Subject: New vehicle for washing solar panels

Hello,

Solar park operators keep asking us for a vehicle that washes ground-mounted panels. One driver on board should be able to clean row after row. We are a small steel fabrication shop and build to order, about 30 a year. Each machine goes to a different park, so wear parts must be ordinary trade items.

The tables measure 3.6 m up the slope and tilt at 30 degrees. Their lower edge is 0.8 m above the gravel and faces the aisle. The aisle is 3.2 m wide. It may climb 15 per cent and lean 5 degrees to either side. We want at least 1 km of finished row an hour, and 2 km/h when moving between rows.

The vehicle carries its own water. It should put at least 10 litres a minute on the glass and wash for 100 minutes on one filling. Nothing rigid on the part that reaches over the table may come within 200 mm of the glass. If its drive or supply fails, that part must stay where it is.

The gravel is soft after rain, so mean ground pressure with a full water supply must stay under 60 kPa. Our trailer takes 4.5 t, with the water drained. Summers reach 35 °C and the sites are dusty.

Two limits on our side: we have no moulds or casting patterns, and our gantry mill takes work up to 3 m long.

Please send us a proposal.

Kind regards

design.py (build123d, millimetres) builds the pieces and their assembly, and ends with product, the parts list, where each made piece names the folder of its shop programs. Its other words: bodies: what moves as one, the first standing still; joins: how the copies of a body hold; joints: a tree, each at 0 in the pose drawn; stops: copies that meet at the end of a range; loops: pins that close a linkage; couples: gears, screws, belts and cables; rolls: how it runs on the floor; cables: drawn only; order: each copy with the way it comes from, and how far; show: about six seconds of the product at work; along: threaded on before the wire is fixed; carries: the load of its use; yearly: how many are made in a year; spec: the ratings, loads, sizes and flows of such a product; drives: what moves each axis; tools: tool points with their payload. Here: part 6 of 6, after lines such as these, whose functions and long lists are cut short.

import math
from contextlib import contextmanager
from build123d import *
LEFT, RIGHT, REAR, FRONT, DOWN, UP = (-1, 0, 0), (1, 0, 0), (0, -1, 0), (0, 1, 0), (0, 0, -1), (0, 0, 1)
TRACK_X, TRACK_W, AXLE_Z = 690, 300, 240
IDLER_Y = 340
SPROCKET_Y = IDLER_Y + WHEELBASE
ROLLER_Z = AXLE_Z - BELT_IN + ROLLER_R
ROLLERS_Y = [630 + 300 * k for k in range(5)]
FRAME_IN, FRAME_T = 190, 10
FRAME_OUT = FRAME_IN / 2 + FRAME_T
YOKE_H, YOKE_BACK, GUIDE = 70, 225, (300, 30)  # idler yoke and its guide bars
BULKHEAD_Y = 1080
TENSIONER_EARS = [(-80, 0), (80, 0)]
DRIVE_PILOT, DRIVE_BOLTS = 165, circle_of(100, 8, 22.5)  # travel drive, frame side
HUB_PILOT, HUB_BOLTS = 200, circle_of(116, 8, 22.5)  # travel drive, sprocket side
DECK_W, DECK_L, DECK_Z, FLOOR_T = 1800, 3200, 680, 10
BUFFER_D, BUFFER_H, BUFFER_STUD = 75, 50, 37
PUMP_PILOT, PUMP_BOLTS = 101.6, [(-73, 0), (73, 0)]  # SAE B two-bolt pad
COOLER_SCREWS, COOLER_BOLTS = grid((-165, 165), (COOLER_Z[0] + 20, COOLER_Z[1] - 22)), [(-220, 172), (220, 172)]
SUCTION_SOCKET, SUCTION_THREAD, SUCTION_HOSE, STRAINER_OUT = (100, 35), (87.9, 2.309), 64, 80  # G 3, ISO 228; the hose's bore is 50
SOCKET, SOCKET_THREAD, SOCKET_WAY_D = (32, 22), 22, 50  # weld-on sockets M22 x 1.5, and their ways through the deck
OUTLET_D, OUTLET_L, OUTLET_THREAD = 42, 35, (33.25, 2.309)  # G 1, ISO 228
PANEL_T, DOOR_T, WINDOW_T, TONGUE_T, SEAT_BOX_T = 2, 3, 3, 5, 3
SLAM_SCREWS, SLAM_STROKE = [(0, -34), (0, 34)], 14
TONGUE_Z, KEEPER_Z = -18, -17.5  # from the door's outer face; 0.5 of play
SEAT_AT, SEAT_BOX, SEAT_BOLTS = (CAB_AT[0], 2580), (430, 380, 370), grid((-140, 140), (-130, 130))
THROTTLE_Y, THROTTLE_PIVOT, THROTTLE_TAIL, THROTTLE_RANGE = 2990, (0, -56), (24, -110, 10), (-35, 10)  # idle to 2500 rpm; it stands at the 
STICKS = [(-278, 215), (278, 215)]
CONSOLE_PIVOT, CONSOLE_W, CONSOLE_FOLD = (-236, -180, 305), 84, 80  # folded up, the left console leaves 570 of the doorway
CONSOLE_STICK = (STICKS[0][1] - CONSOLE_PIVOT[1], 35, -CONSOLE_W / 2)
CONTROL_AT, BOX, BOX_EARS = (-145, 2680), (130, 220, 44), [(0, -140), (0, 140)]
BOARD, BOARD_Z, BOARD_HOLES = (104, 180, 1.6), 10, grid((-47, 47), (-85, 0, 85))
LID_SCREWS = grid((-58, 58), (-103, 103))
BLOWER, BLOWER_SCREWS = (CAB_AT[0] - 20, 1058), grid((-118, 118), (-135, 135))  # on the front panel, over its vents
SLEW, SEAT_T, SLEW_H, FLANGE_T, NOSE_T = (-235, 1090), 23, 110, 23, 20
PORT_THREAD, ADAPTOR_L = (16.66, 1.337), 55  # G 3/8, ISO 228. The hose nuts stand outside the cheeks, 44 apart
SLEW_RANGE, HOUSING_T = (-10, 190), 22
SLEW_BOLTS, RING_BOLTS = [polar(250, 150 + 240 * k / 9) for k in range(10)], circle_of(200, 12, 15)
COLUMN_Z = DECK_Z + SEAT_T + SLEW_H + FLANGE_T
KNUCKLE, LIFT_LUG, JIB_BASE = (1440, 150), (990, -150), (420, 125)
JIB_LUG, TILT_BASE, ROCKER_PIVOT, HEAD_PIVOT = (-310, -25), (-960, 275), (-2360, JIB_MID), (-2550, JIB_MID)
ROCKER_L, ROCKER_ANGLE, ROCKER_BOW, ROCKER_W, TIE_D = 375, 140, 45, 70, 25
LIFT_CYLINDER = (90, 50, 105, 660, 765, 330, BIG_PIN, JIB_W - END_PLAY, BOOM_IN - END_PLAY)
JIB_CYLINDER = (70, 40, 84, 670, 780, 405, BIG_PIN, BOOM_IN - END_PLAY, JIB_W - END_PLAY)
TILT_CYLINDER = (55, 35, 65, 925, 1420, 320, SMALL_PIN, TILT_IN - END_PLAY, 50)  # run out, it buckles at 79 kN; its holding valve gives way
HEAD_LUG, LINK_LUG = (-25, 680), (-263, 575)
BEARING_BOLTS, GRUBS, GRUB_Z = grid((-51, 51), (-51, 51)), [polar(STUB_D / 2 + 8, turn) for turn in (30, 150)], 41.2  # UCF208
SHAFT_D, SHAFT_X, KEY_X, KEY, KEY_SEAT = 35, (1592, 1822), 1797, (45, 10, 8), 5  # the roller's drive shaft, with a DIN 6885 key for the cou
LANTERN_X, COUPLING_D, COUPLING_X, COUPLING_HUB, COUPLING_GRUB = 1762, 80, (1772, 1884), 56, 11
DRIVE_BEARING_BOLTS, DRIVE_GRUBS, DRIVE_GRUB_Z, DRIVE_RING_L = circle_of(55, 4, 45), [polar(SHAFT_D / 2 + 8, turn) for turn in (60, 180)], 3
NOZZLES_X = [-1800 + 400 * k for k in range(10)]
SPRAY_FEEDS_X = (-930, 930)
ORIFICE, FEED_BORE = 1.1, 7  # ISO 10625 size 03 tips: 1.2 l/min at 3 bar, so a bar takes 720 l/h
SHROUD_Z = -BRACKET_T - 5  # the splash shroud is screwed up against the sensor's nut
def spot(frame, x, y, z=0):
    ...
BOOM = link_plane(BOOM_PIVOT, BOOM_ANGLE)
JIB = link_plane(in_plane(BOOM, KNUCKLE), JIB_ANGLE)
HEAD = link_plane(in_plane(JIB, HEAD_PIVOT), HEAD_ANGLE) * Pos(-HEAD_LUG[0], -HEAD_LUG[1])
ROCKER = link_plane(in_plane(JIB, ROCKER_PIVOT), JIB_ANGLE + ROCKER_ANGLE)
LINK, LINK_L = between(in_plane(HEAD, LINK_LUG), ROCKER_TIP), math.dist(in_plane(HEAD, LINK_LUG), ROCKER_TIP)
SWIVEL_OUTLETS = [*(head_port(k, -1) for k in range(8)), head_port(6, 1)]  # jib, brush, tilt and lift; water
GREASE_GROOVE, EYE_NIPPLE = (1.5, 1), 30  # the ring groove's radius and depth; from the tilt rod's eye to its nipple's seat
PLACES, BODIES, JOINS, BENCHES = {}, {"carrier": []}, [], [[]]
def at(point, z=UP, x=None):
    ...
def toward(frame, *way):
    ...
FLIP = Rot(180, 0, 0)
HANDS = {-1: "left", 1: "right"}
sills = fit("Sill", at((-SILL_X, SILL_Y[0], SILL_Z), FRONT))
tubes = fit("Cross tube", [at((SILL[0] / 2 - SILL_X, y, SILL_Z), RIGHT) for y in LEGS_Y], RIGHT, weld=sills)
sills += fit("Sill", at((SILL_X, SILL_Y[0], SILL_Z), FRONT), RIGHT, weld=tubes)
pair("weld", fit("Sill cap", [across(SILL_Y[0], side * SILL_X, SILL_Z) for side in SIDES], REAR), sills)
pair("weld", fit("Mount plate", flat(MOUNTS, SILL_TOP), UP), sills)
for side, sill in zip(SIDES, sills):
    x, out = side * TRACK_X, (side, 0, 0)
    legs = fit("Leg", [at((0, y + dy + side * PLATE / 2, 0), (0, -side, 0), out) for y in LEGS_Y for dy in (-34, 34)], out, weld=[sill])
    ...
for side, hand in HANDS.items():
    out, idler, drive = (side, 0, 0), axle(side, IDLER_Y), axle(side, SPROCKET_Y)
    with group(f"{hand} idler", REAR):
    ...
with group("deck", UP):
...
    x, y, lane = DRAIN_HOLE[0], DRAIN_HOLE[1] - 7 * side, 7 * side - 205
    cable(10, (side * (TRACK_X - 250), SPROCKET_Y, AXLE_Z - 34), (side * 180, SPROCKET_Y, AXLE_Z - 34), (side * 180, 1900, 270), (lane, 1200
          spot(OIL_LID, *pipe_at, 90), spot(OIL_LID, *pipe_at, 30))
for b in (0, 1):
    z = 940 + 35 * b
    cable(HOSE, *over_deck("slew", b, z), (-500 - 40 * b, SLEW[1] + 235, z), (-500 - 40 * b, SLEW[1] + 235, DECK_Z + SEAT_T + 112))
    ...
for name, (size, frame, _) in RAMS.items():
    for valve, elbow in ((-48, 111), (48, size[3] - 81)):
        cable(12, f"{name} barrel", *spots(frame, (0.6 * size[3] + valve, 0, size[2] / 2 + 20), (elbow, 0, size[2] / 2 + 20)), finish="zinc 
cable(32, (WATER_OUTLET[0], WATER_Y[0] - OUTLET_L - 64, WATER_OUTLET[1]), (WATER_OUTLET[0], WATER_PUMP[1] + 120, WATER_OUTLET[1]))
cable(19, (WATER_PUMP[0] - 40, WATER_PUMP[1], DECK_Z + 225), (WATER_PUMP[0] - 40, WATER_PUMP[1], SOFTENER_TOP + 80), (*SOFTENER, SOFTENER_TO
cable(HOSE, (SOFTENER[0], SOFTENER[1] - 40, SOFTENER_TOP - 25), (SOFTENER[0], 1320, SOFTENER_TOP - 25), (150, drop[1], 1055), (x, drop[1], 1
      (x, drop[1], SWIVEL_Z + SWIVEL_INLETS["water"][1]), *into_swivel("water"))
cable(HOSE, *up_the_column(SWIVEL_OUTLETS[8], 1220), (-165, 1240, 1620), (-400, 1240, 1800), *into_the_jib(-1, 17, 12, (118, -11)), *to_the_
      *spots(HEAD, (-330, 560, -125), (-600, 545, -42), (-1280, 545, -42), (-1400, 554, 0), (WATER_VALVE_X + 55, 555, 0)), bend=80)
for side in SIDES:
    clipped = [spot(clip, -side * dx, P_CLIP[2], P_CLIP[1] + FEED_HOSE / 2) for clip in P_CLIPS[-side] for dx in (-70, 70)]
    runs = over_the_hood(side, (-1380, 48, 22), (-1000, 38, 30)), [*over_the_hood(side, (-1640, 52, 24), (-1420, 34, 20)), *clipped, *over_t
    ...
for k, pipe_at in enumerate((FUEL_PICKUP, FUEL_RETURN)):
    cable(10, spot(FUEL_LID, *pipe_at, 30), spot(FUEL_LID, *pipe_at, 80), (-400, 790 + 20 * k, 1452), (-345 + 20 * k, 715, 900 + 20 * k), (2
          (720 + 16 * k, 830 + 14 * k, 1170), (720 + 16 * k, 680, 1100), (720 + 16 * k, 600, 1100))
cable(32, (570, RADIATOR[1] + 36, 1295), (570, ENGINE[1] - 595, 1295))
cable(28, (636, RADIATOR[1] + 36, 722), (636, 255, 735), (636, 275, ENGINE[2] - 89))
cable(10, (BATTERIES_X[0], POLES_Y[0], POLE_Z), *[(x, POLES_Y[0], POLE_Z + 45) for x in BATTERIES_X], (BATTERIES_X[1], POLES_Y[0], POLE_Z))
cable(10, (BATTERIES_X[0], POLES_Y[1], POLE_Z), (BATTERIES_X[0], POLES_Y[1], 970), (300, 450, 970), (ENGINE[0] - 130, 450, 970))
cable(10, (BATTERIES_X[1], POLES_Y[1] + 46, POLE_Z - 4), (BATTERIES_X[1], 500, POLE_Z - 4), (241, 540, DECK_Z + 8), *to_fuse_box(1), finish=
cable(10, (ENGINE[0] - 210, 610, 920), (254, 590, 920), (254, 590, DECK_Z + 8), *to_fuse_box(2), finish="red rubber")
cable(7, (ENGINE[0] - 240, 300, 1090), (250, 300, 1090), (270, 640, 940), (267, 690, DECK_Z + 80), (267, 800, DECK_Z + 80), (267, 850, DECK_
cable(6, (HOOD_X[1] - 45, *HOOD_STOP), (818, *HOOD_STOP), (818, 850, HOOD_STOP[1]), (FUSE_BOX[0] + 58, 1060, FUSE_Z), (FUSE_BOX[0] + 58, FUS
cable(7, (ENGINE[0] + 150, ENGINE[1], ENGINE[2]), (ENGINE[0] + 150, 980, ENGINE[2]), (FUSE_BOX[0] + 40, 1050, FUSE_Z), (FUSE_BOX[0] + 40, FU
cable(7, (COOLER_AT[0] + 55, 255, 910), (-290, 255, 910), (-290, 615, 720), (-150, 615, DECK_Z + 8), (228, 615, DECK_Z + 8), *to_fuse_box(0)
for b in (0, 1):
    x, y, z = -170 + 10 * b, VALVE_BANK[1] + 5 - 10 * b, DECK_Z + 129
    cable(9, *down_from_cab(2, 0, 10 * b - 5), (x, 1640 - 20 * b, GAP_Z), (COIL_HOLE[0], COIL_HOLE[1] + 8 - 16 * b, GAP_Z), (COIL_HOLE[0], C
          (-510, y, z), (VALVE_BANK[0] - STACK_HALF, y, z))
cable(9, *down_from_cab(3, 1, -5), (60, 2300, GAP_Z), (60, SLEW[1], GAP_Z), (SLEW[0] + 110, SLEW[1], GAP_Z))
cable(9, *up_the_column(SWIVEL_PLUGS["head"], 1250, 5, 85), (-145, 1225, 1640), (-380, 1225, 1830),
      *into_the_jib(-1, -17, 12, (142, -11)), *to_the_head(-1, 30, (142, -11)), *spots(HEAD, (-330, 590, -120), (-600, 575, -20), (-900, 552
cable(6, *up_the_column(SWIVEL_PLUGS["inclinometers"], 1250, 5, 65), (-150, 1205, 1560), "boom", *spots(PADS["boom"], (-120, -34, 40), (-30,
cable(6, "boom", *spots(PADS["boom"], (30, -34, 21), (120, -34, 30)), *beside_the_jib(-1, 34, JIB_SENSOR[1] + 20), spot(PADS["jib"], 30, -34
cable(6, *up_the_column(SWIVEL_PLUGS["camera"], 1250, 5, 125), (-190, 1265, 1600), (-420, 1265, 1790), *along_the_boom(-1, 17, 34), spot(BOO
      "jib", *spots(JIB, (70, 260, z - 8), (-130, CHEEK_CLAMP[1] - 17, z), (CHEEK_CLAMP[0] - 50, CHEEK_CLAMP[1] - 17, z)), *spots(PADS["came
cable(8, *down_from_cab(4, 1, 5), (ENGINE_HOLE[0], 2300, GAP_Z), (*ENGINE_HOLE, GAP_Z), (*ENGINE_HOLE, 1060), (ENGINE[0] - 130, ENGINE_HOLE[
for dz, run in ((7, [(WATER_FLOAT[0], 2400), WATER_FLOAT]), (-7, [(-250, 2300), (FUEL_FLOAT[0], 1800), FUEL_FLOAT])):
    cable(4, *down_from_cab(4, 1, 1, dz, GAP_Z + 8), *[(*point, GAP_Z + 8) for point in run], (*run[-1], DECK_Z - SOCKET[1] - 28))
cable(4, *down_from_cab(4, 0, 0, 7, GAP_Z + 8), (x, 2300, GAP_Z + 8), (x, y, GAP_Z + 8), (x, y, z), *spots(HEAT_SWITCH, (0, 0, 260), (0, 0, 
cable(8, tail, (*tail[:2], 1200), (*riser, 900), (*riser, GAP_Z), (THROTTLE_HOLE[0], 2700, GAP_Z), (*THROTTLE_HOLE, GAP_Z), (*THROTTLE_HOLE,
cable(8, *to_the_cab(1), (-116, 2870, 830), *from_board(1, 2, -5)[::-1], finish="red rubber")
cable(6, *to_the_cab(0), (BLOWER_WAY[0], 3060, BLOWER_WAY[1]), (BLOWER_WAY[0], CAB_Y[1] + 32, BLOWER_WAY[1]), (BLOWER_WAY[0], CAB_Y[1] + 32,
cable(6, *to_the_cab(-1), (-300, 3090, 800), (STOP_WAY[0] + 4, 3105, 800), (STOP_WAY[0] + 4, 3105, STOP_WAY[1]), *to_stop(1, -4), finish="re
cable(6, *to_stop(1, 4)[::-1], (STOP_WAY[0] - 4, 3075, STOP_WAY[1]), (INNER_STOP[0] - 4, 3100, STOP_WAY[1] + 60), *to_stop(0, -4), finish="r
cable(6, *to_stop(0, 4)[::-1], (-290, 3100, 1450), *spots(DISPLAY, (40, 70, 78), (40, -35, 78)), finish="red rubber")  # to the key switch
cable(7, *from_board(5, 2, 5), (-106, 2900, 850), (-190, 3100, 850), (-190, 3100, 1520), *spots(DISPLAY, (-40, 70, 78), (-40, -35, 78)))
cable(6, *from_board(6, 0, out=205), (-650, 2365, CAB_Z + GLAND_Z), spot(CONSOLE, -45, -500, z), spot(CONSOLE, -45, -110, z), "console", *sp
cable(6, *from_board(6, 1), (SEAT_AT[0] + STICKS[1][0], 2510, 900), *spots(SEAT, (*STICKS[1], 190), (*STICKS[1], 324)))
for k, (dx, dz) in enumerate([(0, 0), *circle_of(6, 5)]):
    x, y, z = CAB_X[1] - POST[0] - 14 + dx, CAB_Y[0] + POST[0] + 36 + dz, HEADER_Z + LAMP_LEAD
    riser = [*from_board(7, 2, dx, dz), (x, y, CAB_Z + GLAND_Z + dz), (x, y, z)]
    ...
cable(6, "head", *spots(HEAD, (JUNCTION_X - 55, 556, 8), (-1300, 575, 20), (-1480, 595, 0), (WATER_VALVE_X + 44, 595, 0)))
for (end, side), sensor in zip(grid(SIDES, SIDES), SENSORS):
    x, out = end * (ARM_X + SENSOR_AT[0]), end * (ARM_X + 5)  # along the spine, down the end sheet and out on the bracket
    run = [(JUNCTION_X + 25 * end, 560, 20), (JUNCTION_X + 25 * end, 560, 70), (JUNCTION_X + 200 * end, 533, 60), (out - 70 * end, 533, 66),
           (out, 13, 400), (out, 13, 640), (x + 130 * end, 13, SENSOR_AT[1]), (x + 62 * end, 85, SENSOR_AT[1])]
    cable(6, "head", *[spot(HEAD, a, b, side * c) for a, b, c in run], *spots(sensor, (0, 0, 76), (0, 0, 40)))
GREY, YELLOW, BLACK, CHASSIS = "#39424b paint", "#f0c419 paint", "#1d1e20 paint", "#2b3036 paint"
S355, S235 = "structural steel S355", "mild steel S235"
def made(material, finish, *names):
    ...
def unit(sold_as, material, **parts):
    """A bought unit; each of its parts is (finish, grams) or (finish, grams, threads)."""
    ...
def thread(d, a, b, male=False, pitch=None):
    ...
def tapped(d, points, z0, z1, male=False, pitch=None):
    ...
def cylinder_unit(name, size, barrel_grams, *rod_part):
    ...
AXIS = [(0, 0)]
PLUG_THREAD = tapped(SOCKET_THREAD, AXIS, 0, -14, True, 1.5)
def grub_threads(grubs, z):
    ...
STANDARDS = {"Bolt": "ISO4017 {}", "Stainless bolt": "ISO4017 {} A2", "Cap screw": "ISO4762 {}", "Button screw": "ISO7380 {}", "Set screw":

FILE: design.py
PIECES = {
    **made(S355, CHASSIS, "Sill", "Cross tube", "Sill cap", "Mount plate", "Leg", "Frame side", "Frame top", "Bulkhead", "Guide bar", "Motor plate", "Motor rib",
           "Frame end", "Guard spacer"),
    **made(S235, BLACK, "Track guard", "Guard end", "Cooler cover", "Oil tank base", "Oil tank wall", "Oil tank lid", "Fuel tank base", "Fuel tank wall", "Fuel tank lid",
           "Oil service wall", "Oil baffle", "Hand hole ring", "Hand hole cover", "Arch panel", "Air baffle", "Downpipe", "Tailpipe", "Pipe stay", "Battery tray", "Battery strap", "Beacon arm", "Grab rail"),
    **made(S355, BLACK, "Step"),
    **made(S355, YELLOW, "Side rail", "End rail", "Cross member", "Mount pad", "Tow jaw", "Rear floor", "Middle floor", "Front floor", "Slew seat", "Stringer",
           "Stop post", "Stop nose"),
    **made(S235, YELLOW, "Arch post", "Arch top", "Water floor", "Water inner wall", "Water step wall", "Water rear wall", "Water front wall", "Water shell",
           "Water wing", "Baffle", "Long tie", "Wall stiffener", "Eave stiffener", "Outlet socket", "Manhole ring", "Manhole cover", "Lifting eye", "Rear panel", "Front panel", "Side panel"),
    **made(S235, GREY, "Skirt", "Hood wall", "Hood lid", "Hatch", "Cover foot", "Pump cover", "Cover door", "Latch keeper", "Cab floor", "Seat box", "Seat box end", "Cab post", "Rear waist rail",
           "Side waist rail", "Dash rail", "End header", "Side header", "Beacon header", "Roof", "Cab door", "Door stile"),
    **made(S355, GREY, "Column flange", "Column web", "Torque fork", "Column cheek", "Union shelf", "Boom side", "Boom web", "Boom cap", "Boom boss", "Near jib half", "Far jib half", "Jib cap", "Jib doubler",
           "Jib cheek", "Tilt lug", "Jib boss", "Rocker", "Rocker tie", "Link plate", "Link boss", "Head cheek", "Sensor pad"),
    **made(S235, GREY, "Boom hoop"),
    **made(S355, BLACK, "Spine", "Spine pad", "Rib", "End sheet", "Bearing arm", "Motor arm", "Arm rib", "Sensor bracket", "Core tube", "Stub shaft", "Stub disc", "Hub disc",
           "Drive hub", "Can tube", "Can floor", "Can flange", "Lantern tube", "Lantern end", "Core key", "Core ring", "Core cap", "Stub washer"),
    **made("aluminium 5052-H32", "#55585c paint", "Hood panel"),
    **made("alloy steel 42CrMo4", "zinc steel", "Boom pin", "Cylinder pin", "Linkage pin", "Tilt pin", "Tip pin"),
    **made("phosphor bronze", "phosphor bronze", "Big bush", "Small bush"),
    **made("stainless steel 304", "stainless steel", "Spray bar", "Latch tongue", "Drive shaft"),
    **made("rubber EPDM", "black rubber", "End gasket", "Side gasket", "Manhole gasket"),
    **made("rubber NBR", "black rubber", "Hand hole gasket"),
    **made("acrylic", "clear", "Door window"),
    **made("FR4", "green", "Control board"),
    **{name: {"bought": STANDARDS[kind].format(size)} for name in PLACES for kind, _, size in [name.rpartition(" ")] if kind in STANDARDS},
    **{f"Lock nut M{d}": {"bought": f"ISO10511 M{d}"} for d in (4, 12, 16)},
    **unit("blind rivet nut M6, flat head, sheet 0.5-3, steel", "zinc steel", Rivet_nut_M6=("zinc steel", 4.3, tapped(6, AXIS, -7.5, -14))),
    **unit("blind rivet nut M6, flat head, sheet 3-5.5, steel", "zinc steel", Long_rivet_nut_M6=("zinc steel", 4.7, tapped(6, AXIS, -10, -16.5))),
    **unit("blind rivet nut M8, flat head, sheet 3-5.5, steel", "zinc steel", Rivet_nut_M8=("zinc steel", 7.3, tapped(8, AXIS, -11, -19))),
    **unit("lock nut M22 x 1.5, 27 across flats", "steel", Nut_M22=("zinc steel", 12, tapped(22, AXIS, 0, 6, pitch=1.5))),
    **unit("lock nut M30 x 1.5, 36 across flats", "stainless steel 304", Nut_M30=("stainless steel", 16, tapped(30, AXIS, 0, 5, pitch=1.5))),
    **unit("grease nipple M10x1, DIN 71412 A, straight", "steel", Grease_nipple=("zinc steel", 7, tapped(10, AXIS, 0, -5.5, True, 1))),
    **unit("rubber track 300 x 52.5 x 90, endless belt with steel cores and cords", "rubber NR", Rubber_track=("#26241f rubber", 150000)),
    **unit("track sprocket, 22 teeth for 52.5 pitch, induction hardened", "cast steel", Sprocket=(BLACK, 14000)),
    **unit("travel drive: piston motor 18 cm3, planetary gearbox 50:1, spring brake, 230 bar", "cast iron",
           Travel_motor=(BLACK, 22000, tapped(14, DRIVE_BOLTS, -FRAME_OUT, -80)), Travel_hub=(BLACK, 24000, tapped(14, HUB_BOLTS, -12.5, -37.5))),
    **unit("track idler 356 with sealed bearings and yoke", "cast steel", Idler_wheel=(BLACK, 24000),
           Idler_yoke=(BLACK, 13000, [t for z, _ in TENSIONER_EARS for t in thread(12, (YOKE_BACK, 0, z), (YOKE_BACK - 20, 0, z))])),
    **unit("track tensioner: grease cylinder with preloaded recoil unit, 36 kN, 30 of travel", "steel",
           Tensioner=(BLACK, 22000, tapped(12, TENSIONER_EARS, BULKHEAD_Y - IDLER_Y - YOKE_BACK, BULKHEAD_Y - IDLER_Y - YOKE_BACK - 16))),
    **unit("track roller 120, oil filled, on sealed bearings", "forged steel", Roller_shell=(BLACK, 7500),
           Roller_shaft=(BLACK, 1500, tapped(16, AXIS, FRAME_IN / 2, FRAME_IN / 2 - 36) + tapped(16, AXIS, -FRAME_IN / 2, 36 - FRAME_IN / 2))),
    **unit("slewing drive: ball ring, self-locking worm gearbox 73:1, orbital motor 100 cm3", "cast iron",
           Slew_housing=(CHASSIS, 62000), Slew_ring=(CHASSIS, 33000, tapped(16, RING_BOLTS, SLEW_H, SLEW_H - 23))),
    **unit("rotary union, eight oil ways G 3/8 for 250 bar and one water way, with side ports, drive pin, 8-way slip ring of 4 A and CAN angle encoder", "ductile iron",
           Swivel_body=(CHASSIS, 27000),
           Swivel_core=("zinc steel", 25000, [t for outlet in SWIVEL_OUTLETS for t in thread(PORT_THREAD[0], spot(outlet, 0, 0), spot(outlet, 0, 0, -16), pitch=PORT_THREAD[1])])),
    **unit("long straight adaptor G 3/8 with sealing ring and hose nut, 22 across flats", "steel", Port_adaptor=("zinc steel", 110, tapped(PORT_THREAD[0], AXIS, 0, -12, True, PORT_THREAD[1]))),
    **unit("diesel engine, four cylinders, 3.3 l, 47 kW at 2500 rpm, with mechanical all-speed governor, 24 V starter, alternator, glow plugs, oil pressure and coolant senders, exhaust bellows, SAE B pump pad", "cast iron",
           Engine=("#3d4a57 paint", 250000, [t for x, z in PUMP_BOLTS for t in thread(12, (x, 0, z), (x, -24, z))])),
    **unit("triple gear pump 14 + 8 + 11 cm3, SAE B flange, 230 bar, with 50 mm inlet elbow", "cast iron", Gear_pump=("aluminium", 24000)),
    **unit("engine radiator 520 x 645 with fan shroud", "aluminium", Radiator=(BLACK, 16000)),
    **unit("rubber buffer mount 75 x 50 M12, two studs 37 mm", "steel and elastomer",
           Rubber_mount=("#1d1e20 plastic", 490, tapped(12, AXIS, 0, -BUFFER_STUD, True) + tapped(12, AXIS, BUFFER_H, BUFFER_H + BUFFER_STUD, True))),
    **unit("captive cab mount 75 x 50, with steel sleeve for an M16 through bolt", "steel and elastomer", Cab_mount=("#1d1e20 plastic", 520)),
    **unit("rebound pad 75 x 26 with 6 mm steel washer, for a captive cab mount", "steel and elastomer", Rebound_pad=("#1d1e20 plastic", 280)),
    **unit("battery post clamp with 250 A fuse and cover", "PA6", Terminal_fuse=("#c0281e plastic", 150)),
    **unit("lead-acid starter battery 12 V 60 Ah, L2", "PP", Battery=("black plastic", 15000)),
    **unit("fuse and relay box 24 V with self-holding main relay, start and glow relays and battery master switch, 250 A", "PA6-GF30", Fuse_box=("black plastic", 1200)),
    **unit("proportional valve bank, 8 pressure-compensated sections in three circuits with an inlet and relief each, a merge valve between two of them, 24 V coils of 0.8 A on top", "cast iron", Valve_bank=(CHASSIS, 46000)),
    **unit("water pump 40 l/min with hydraulic motor, strainer and regulator", "aluminium", Water_pump=("#2456a4 paint", 14000)),
    **unit("water softener exchange vessel 10 x 24 inch, 20 l of resin, 8 bar", "PP-GF30", Softener=("#2456a4 plastic", 23000)),
    **unit("oil cooler 8 kW with 24 V 120 W fan", "aluminium", Oil_cooler=(BLACK, 19000, [t for x, z in COOLER_SCREWS for t in thread(8, (x, 0, z - DECK_Z), (x, 18, z - DECK_Z))])),
    **unit("tank-top return oil filter 120 l/min with bypass, gasket and dip tube, G 1 1/2 port", "aluminium", Oil_filter=("aluminium", 1900)),
    **unit("weld-on socket G 3", "mild steel S235", Suction_socket=(BLACK, 490, tapped(SUCTION_THREAD[0], AXIS, SUCTION_SOCKET[1], 0, pitch=SUCTION_THREAD[1]))),
    **unit("tank-wall suction strainer 190 l/min, 125 micron, G 3, with 0.2 bar bypass, sealing ring, 50 mm hose tail and its clip", "steel",
           Suction_strainer=("zinc steel", 2100, tapped(SUCTION_THREAD[0], AXIS, 0, -28, True, SUCTION_THREAD[1]))),
    **unit("temperature switch M22 x 1.5, 24 V, opens at 80 C, with sealing ring", "brass", Heat_switch=("brass", 120, PLUG_THREAD)),
    **unit("weld-on socket M22 x 1.5", "mild steel S235", Tank_socket=(BLACK, 70, tapped(SOCKET_THREAD, AXIS, SOCKET[1], 0, pitch=1.5))),
    **unit("screw plug M22 x 1.5, DIN 910, with sealing ring", "brass", Drain_plug=("brass", 75, PLUG_THREAD)),
    **unit("oil sight glass M22 x 1.5 with sealing ring", "aluminium", Sight_glass=("aluminium", 30, PLUG_THREAD)),
    **unit("reed float switch M22 x 1.5, 24 V, with sealing ring", "stainless steel 304", Float_switch=("stainless steel", 130, PLUG_THREAD)),
    **unit("reed float switch M22 x 1.5, 24 V, stem 175, with sealing ring", "stainless steel 304", Long_float_switch=("stainless steel", 145, PLUG_THREAD)),
    **unit("ball cock G 1 male with 25 mm hose tail and its clip", "brass", Stop_cock=("brass", 520, tapped(OUTLET_THREAD[0], AXIS, 0, -18, True, OUTLET_THREAD[1]))),
    **unit("weld-on filler neck 60 with vented cap", "mild steel S235", Filler=(BLACK, 300)),
    **unit("weld-in dip pipe 10 x 660 with hose tail", "mild steel S235", Long_dip_pipe=(BLACK, 240)),
    **unit("weld-in dip pipe 10 x 300 with hose tail", "mild steel S235", Short_dip_pipe=(BLACK, 130)),
    **unit("straight-through exhaust silencer 105 x 305 with foot, for 50 mm pipe, painted for 600 C", "mild steel S235", Silencer=(BLACK, 3000)),
    **unit("stepped exhaust band clamp 54/50 x 48 with two M8 screws", "stainless steel 304", Exhaust_clamp=("stainless steel", 220)),
    **unit("toughened glass 700 x 675 x 5", "glass", End_pane=("clear", 5900)),
    **unit("toughened glass 820 x 675 x 5", "glass", Side_pane=("clear", 6900)),
    **unit("weld-on torque hinge 20 x 110, 12 N m, with captive pin, and a 20 N m hold-open detent and a stop at 90 degrees", "mild steel S235", Hinge_post=(GREY, 400), Hinge_leaf=(GREY, 230)),
    **unit("quarter-turn latch with T-handle and detents, 22 mm", "zinc", Latch_housing=("chrome", 50, tapped(22, AXIS, 0, -17, True, 1.5)), Latch_handle=(BLACK, 120, tapped(6, AXIS, TONGUE_Z - TONGUE_T + 0.3, -9))),
    **unit("spring slam latch for cab doors, 14 stroke, with outside grip and inside handle", "steel",
           Slam_case=("zinc steel", 420, tapped(6, SLAM_SCREWS, -DOOR_T, -16)), Slam_bolt=(BLACK, 480)),
    **unit("suspension seat with lap belt, seat switch and armrest consoles; the left one folds up on a torque hinge and has a lock-out switch", "steel",
           Seat=("#2a2c2f plastic", 33000, tapped(8, SEAT_BOLTS, 0, 18) + tapped(12, STICKS[1:], 340, 320)),
           Console=("#2a2c2f plastic", 2500, thread(12, CONSOLE_STICK, (CONSOLE_STICK[0], CONSOLE_STICK[1] - 20, CONSOLE_STICK[2])))),
    **unit("cab blower 24 V 90 W, 400 m3/h, with dust filter and thermostat", "PP", Blower=("black plastic", 2200, tapped(6, BLOWER_SCREWS, 0, 14))),
    **unit("emergency glass hammer in its holder", "PA6", Escape_hammer=("#c0281e plastic", 180)),
    **unit("hand throttle lever with friction brake and end stops, for a push-pull cable", "steel", Throttle_base=(BLACK, 380), Throttle_lever=(BLACK, 190)),
    **unit("two-axis Hall joystick with thumb rocker and centre contact, 5 V, 0.5 to 4.5 V out", "PA6-GF30", Joystick=("black plastic", 500, tapped(12, AXIS, 0, -16, True))),
    **unit("7 inch display 24 V 8 W with CAN, video input, buzzer and key switch", "PC", Display=("black plastic", 900)),
    **unit("emergency stop station 68 x 68, 40 mm head, 2 NC, with M20 gland", "ABS", Stop_base=("#8b9094 plastic", 71), Stop_lid=("#f0c419 plastic", 54), Stop_button=("#c0281e plastic", 14)),
    **unit("LED work lamp 24 V 18 W", "aluminium", Work_lamp=("#8b9094 paint", 550)),
    **unit("round LED work lamp 24 V 18 W on a foot", "aluminium", Roof_lamp=(BLACK, 600, tapped(10, AXIS, 0, 16))),
    **unit("emergency stop button for a 22 mm hole, 40 mm head, 2 NC, IP67, with plug", "PA6", Hood_stop=("#c0281e plastic", 45, tapped(22, AXIS, 0, -16, True, 1.5))),
    **unit("inclinometer 360 degrees, 24 V, CAN in and out, IP67", "PBT-GF30", Inclinometer=("black plastic", 110)),
    **unit("wide-angle camera 24 V 2 W, IP69K", "aluminium", Camera=(BLACK, 250)),
    **unit("amber LED beacon 24 V 10 W", "PC", Beacon=("#f08a1c plastic", 450, tapped(10, AXIS, 0, 16))),
    **unit("die-cast enclosure 130 x 220 x 48, IP65, with six cable glands", "aluminium A380", Control_lid=("aluminium", 300),
           Control_box=("aluminium", 520, tapped(4, LID_SCREWS, BOX[2], BOX[2] - 12) + tapped(3, BOARD_HOLES, BOARD_Z, 3))),
    **unit("bulkhead union 15L, M22 x 1.5, with hose ferrule", "steel", Union=("zinc steel", 220, tapped(22, AXIS, 0, -45, True, 1.5))),
    **cylinder_unit("Lift", LIFT_CYLINDER, 19000, 13500),
    **cylinder_unit("Jib", JIB_CYLINDER, 13000, 9500),
    **cylinder_unit("Tilt", TILT_CYLINDER, 8600, 11200, thread(10, (EYE_NIPPLE, 0, 0), (EYE_NIPPLE - 8, 0, 0), pitch=1)),
    **unit("dual counterbalance valve G 3/8, flanged, with adjustable reliefs: 235 bar, but 95 on the tilt's push", "steel", Holding_valve=("zinc steel", 1500)),
    **unit("rubber grommet for a 44 mm hole, 10 mm panel", "rubber", Floor_grommet=("black rubber", 8)),
    **unit("rubber grommet for a 90 mm hole, 10 mm panel", "rubber", Harness_grommet=("black rubber", 18)),
    **unit("rubber grommet for a 90 mm hole, 6 mm panel", "rubber", Cab_grommet=("black rubber", 14)),
    **unit("rubber grommet for a 25 mm hole, 25 x 19, 2 mm panel", "rubber", Panel_grommet=("black rubber", 3)),
    **unit("sleeve grommet for a 10 mm hole, 60 long", "rubber", Lead_grommet=("black rubber", 4)),
    **unit("four-way clamp block for 16 mm hose", "PP", Hose_clamp=("#9aa0a4 plastic", 50)),
    **unit("P-clip for 12 mm hose, DIN 3016, 16 wide", "stainless steel 304", P_clip=("stainless steel", 9)),
    **unit("bristle module 800 x 249, soft filament on a keyed core sleeve with centring lips", "PP-GF30", Bristle_module=("#111214 plastic", 4000)),
    **unit("stainless square-flange ball bearing 208 for a 40 shaft, triple-lip seals, two grub screws", "stainless steel 304", Bearing_housing=("stainless steel", 1620),
           Bearing_ring=("stainless steel", 280, grub_threads(GRUBS, GRUB_Z))),
    **unit("stainless piloted round-flange ball bearing 207 for a 35 shaft, 90 spigot, self-aligning, sealed for life, two grub screws", "stainless steel 304", Drive_bearing_housing=("stainless steel", 1250),
           Drive_bearing_ring=("stainless steel", 220, grub_threads(DRIVE_GRUBS, DRIVE_GRUB_Z))),
    **unit("curved-tooth flexible coupling 80 x 112, 500 N m, keyed bores 35 and 32, takes 1 degree and 0.6 offset", "steel", Coupling=("blackened steel", 2400, thread(8, (0, COUPLING_HUB / 2, COUPLING_GRUB), (0, SHAFT_D / 2, COUPLING_GRUB)))),
    **unit("radial shaft seal 35 x 47 x 7 with dust lip and stainless spring", "rubber NBR", Hub_seal=("black rubber", 12)),
    **unit("cup plug 40, DIN 443", "stainless steel 304", Hub_plug=("stainless steel", 22)),
    **unit("parallel key DIN 6885 A 10 x 8 x 45", "steel C45", Shaft_key=("bright steel", 27)),
    **unit("hydraulic orbital motor 160 cm3, SAE A flange, 32 mm keyed shaft, high-pressure shaft seal, 140 bar", "cast iron", Brush_motor=(BLACK, 6400), Motor_shaft=("bright steel", 1100)),
    **unit("ultrasonic distance sensor M30 x 1.5, 24 V, 0 to 10 V out, IP67", "stainless steel 304", Gap_sensor=("#2a2c2f plastic", 200, tapped(30, AXIS, 0, -62, True, 1.5))),
    **unit("splash shroud M30 x 1.5 for an ultrasonic sensor", "PP", Sensor_shroud=("black plastic", 40, tapped(30, AXIS, SHROUD_Z, -62, pitch=1.5))),
    **unit("twin solenoid valve for water, G 1/2, 24 V 10 W", "stainless steel 304", Water_valve=("stainless steel", 1400)),
    **unit("CAN junction box 24 V with inclinometer, four 0 to 10 V inputs and six M12 sockets, IP67", "PBT-GF30", Junction_box=("black plastic", 260)),
    **unit("clamp-on nozzle body for 18 mm pipe with 110 degree fan tip, size 03: 1.2 l/min at 3 bar", "PA6", Nozzle=("black plastic", 25)),
    **unit("clamp-on hose tail for 18 mm pipe", "PA6", Feed_saddle=("black plastic", 20)),
    **unit("pipe clip 18 mm with one screw", "PA6", Bar_clip=("black plastic", 8)),
    **unit("crimp-on end cap for 18 mm pipe", "stainless steel 304", Bar_cap=("stainless steel", 20)),
}


def hinge(name, on_body, moves, place, **more):
    return {"name": name, "type": "hinge", "on": on_body, "moves": moves, "at": list(place.position), "axis": toward(place, 0, 0, 1), **more}


def loop(a, b, place):
    return {"between": [a, b], "at": list(place.position), "axis": list(REAR)}

JOINTS = [
    *[hinge(f"{hand} track", "carrier", f"{hand} sprocket", at((side * TRACK_X, SPROCKET_Y, AXLE_Z), LEFT)) for side, hand in HANDS.items()],
    *[hinge(f"{hand} idler", "carrier", f"{hand} idler", at((side * TRACK_X, IDLER_Y, AXLE_Z), LEFT)) for side, hand in HANDS.items()],
    *[hinge(f"{hand} roller {k + 1}", "carrier", f"{hand} roller {k + 1}", at((side * TRACK_X, y, ROLLER_Z), LEFT)) for side, hand in HANDS.items() for k, y in enumerate(ROLLERS_Y)],
    hinge("slew", "carrier", "column", Pos(*SLEW, COLUMN_Z), range=list(SLEW_RANGE)),
    hinge("boom", "column", "boom", BOOM, range=[-3, 55]),
    hinge("jib", "boom", "jib", JIB, range=[-45, 35]),
    hinge("tilt", "jib", "head", HEAD * Pos(*HEAD_LUG), range=[-72, 25]),
    hinge("brush", "head", "brush", crosswise(0)),
    hinge("rocker", "jib", "rocker", ROCKER),
    hinge("link", "head", "link", LINK),
    *[hinge(f"{name} eye", parent, f"{name} barrel", RAMS[name][1]) for name, parent in (("lift", "column"), ("jib", "boom"), ("tilt", "jib"))],
    *[{"name": f"{name} stroke", "type": "slide", "on": f"{name} barrel", "moves": f"{name} rod", "at": list(spot(frame, size[3], 0)), "axis": toward(frame, 1, 0, 0),
       "range": [size[4] - length, size[4] + size[5] - length]} for name, (size, frame, length) in RAMS.items()],
    hinge("cab door", "carrier", "cab door", CAB_HINGES[0] * FLIP, range=[0, 90], after={"cab latch": SLAM_STROKE}, holds_by=["Hinge leaf-1", "Hinge post-1"]),
    {"name": "cab latch", "type": "slide", "on": "cab door", "moves": "cab latch", "at": list(CAB_LOCK.position), "axis": list(FRONT), "range": [0, SLAM_STROKE], "holds_by": "hand"},
    hinge("cover door", "carrier", "cover door", COVER_HINGES[0] * FLIP, range=[0, 90], after={"cover latch": 90}, holds_by=["Hinge leaf-3", "Hinge post-3"]),
    hinge("cover latch", "cover door", "cover latch", COVER_LOCK, range=[0, 90], holds_by="hand"),
    hinge("console", "carrier", "console", CONSOLE, range=[0, CONSOLE_FOLD], holds_by=["Console-1", "Seat-1"]),
    hinge("throttle", "carrier", "throttle", THROTTLE * Pos(*THROTTLE_PIVOT), range=list(THROTTLE_RANGE), holds_by=["Throttle lever-1", "Throttle base-1"]),
]

product = {
    "name": "Tracked solar panel washer",
    "yearly": 30,
    "pieces": PIECES,
    "bodies": BODIES,
    "joins": JOINS,
    "joints": JOINTS,
    "stops": [{"joint": joint, "at": end, "between": list(between)} for joint, ends, *between in (
        ("slew", SLEW_RANGE, "Column flange-1", "Stop nose-1"),
        ("cab door", [90], "Hinge leaf-1", "Hinge post-1"),
        ("cover door", [90], "Hinge leaf-3", "Hinge post-3"),
        ("cab latch", [0, SLAM_STROKE], "Slam bolt-1", "Slam case-1"),
        ("cover latch", [0, 90], "Latch handle-1", "Latch housing-1"),
        ("throttle", THROTTLE_RANGE, "Throttle lever-1", "Throttle base-1"),
        ("console", [0, CONSOLE_FOLD], "Console-1", "Seat-1")) for end in ends],
    "loops": [loop("lift rod", "boom", BOOM * Pos(*LIFT_LUG)), loop("jib rod", "jib", JIB * Pos(*JIB_LUG)),
              loop("link", "rocker", ROCKER * Pos(ROCKER_L, 0)), loop("tilt rod", "rocker", ROCKER * Pos(ROCKER_L, 0))],
    "couples": [{"follows": wheel, "drive": f"{hand} track", "between": [BODIES[wheel][0], f"Sprocket-{k + 1}"], "belt": f"Rubber track-{k + 1}"}
                for k, hand in enumerate(HANDS.values()) for wheel in (f"{hand} idler", *(f"{hand} roller {n + 1}" for n in range(len(ROLLERS_Y))))],
    "drives": [  # the slew's brake is its self-locking worm, and a cylinder's is its holding valve
        *[{"joint": f"{hand} track", "by": [f"Travel motor-{k + 1}", f"Travel hub-{k + 1}"], "rated": 2400, "peak": 3000, "speed": 200, "brake": True} for k, hand in enumerate(HANDS.values())],
        {"joint": "slew", "by": ["Slew housing-1", "Slew ring-1"], "rated": 4000, "peak": 5000, "speed": 8, "brake": True},
        {"joint": "boom", "by": ["Lift barrel-1", "Lift rod-1"], "rated": 19000, "peak": 22000, "speed": 5, "brake": True},  # pulls 79 kN at 180 bar on an arm of 269 to 331
        {"joint": "jib", "by": ["Jib barrel-1", "Jib rod-1"], "rated": 15500, "peak": 21000, "speed": 5, "brake": True},  # pushes 69 kN on an arm of 310, and of 226 at the range's end
        {"joint": "tilt", "by": ["Tilt barrel-1", "Tilt rod-1"], "rated": 2500, "peak": 3100, "speed": 8, "brake": True},  # pulls 25.4 kN and pushes 22.6 on an arm of 139; at the range's end it gives 2200 N m, where the head asks 1600
        {"joint": "brush", "by": ["Brush motor-1", "Motor shaft-1"], "rated": 200, "peak": 300, "speed": 900}],
    "tools": [{"on": "Spine-1", "at": list(HEAD.position), "payload_kg": 40}],  # the water that the bristles hold
    "rolls": {"along": list(FRONT), "wheels": [[f"{hand} track", f"Sprocket-{k + 1}"] for k, hand in enumerate(HANDS.values())]},
    "carries": [{"on": ["Seat-1"], "newtons": 1000}, {"on": ["Water floor-1"], "newtons": 15000}],
    "cables": CABLES,
    "order": BENCHES[0],
    "show": [{"move": {"jib": -14, "tilt": 20, "boom": 4}, "seconds": 1.2},
             {"move": {"slew": 25}, "seconds": 1},
             {"move": {"slew": 0}, "seconds": 1},
             {"move": {"jib": 0, "tilt": 0, "boom": 0}, "seconds": 1.2},
             {"move": {"brush": 1800, "roll": 900}, "seconds": 2.5, "steady": True}],
    "spec": {"grams": 3700000, "volts": 24,
             "flows": [{"of": "water", "bar": 3, "in": list(spot(line, 0, 36, math.copysign(SPRAY_FEEDS_X[1], z))), "out": list(spot(line, 0, -78, z)), "bore": ORIFICE}
                       for line in BARS for z in NOZZLES_X]},
}
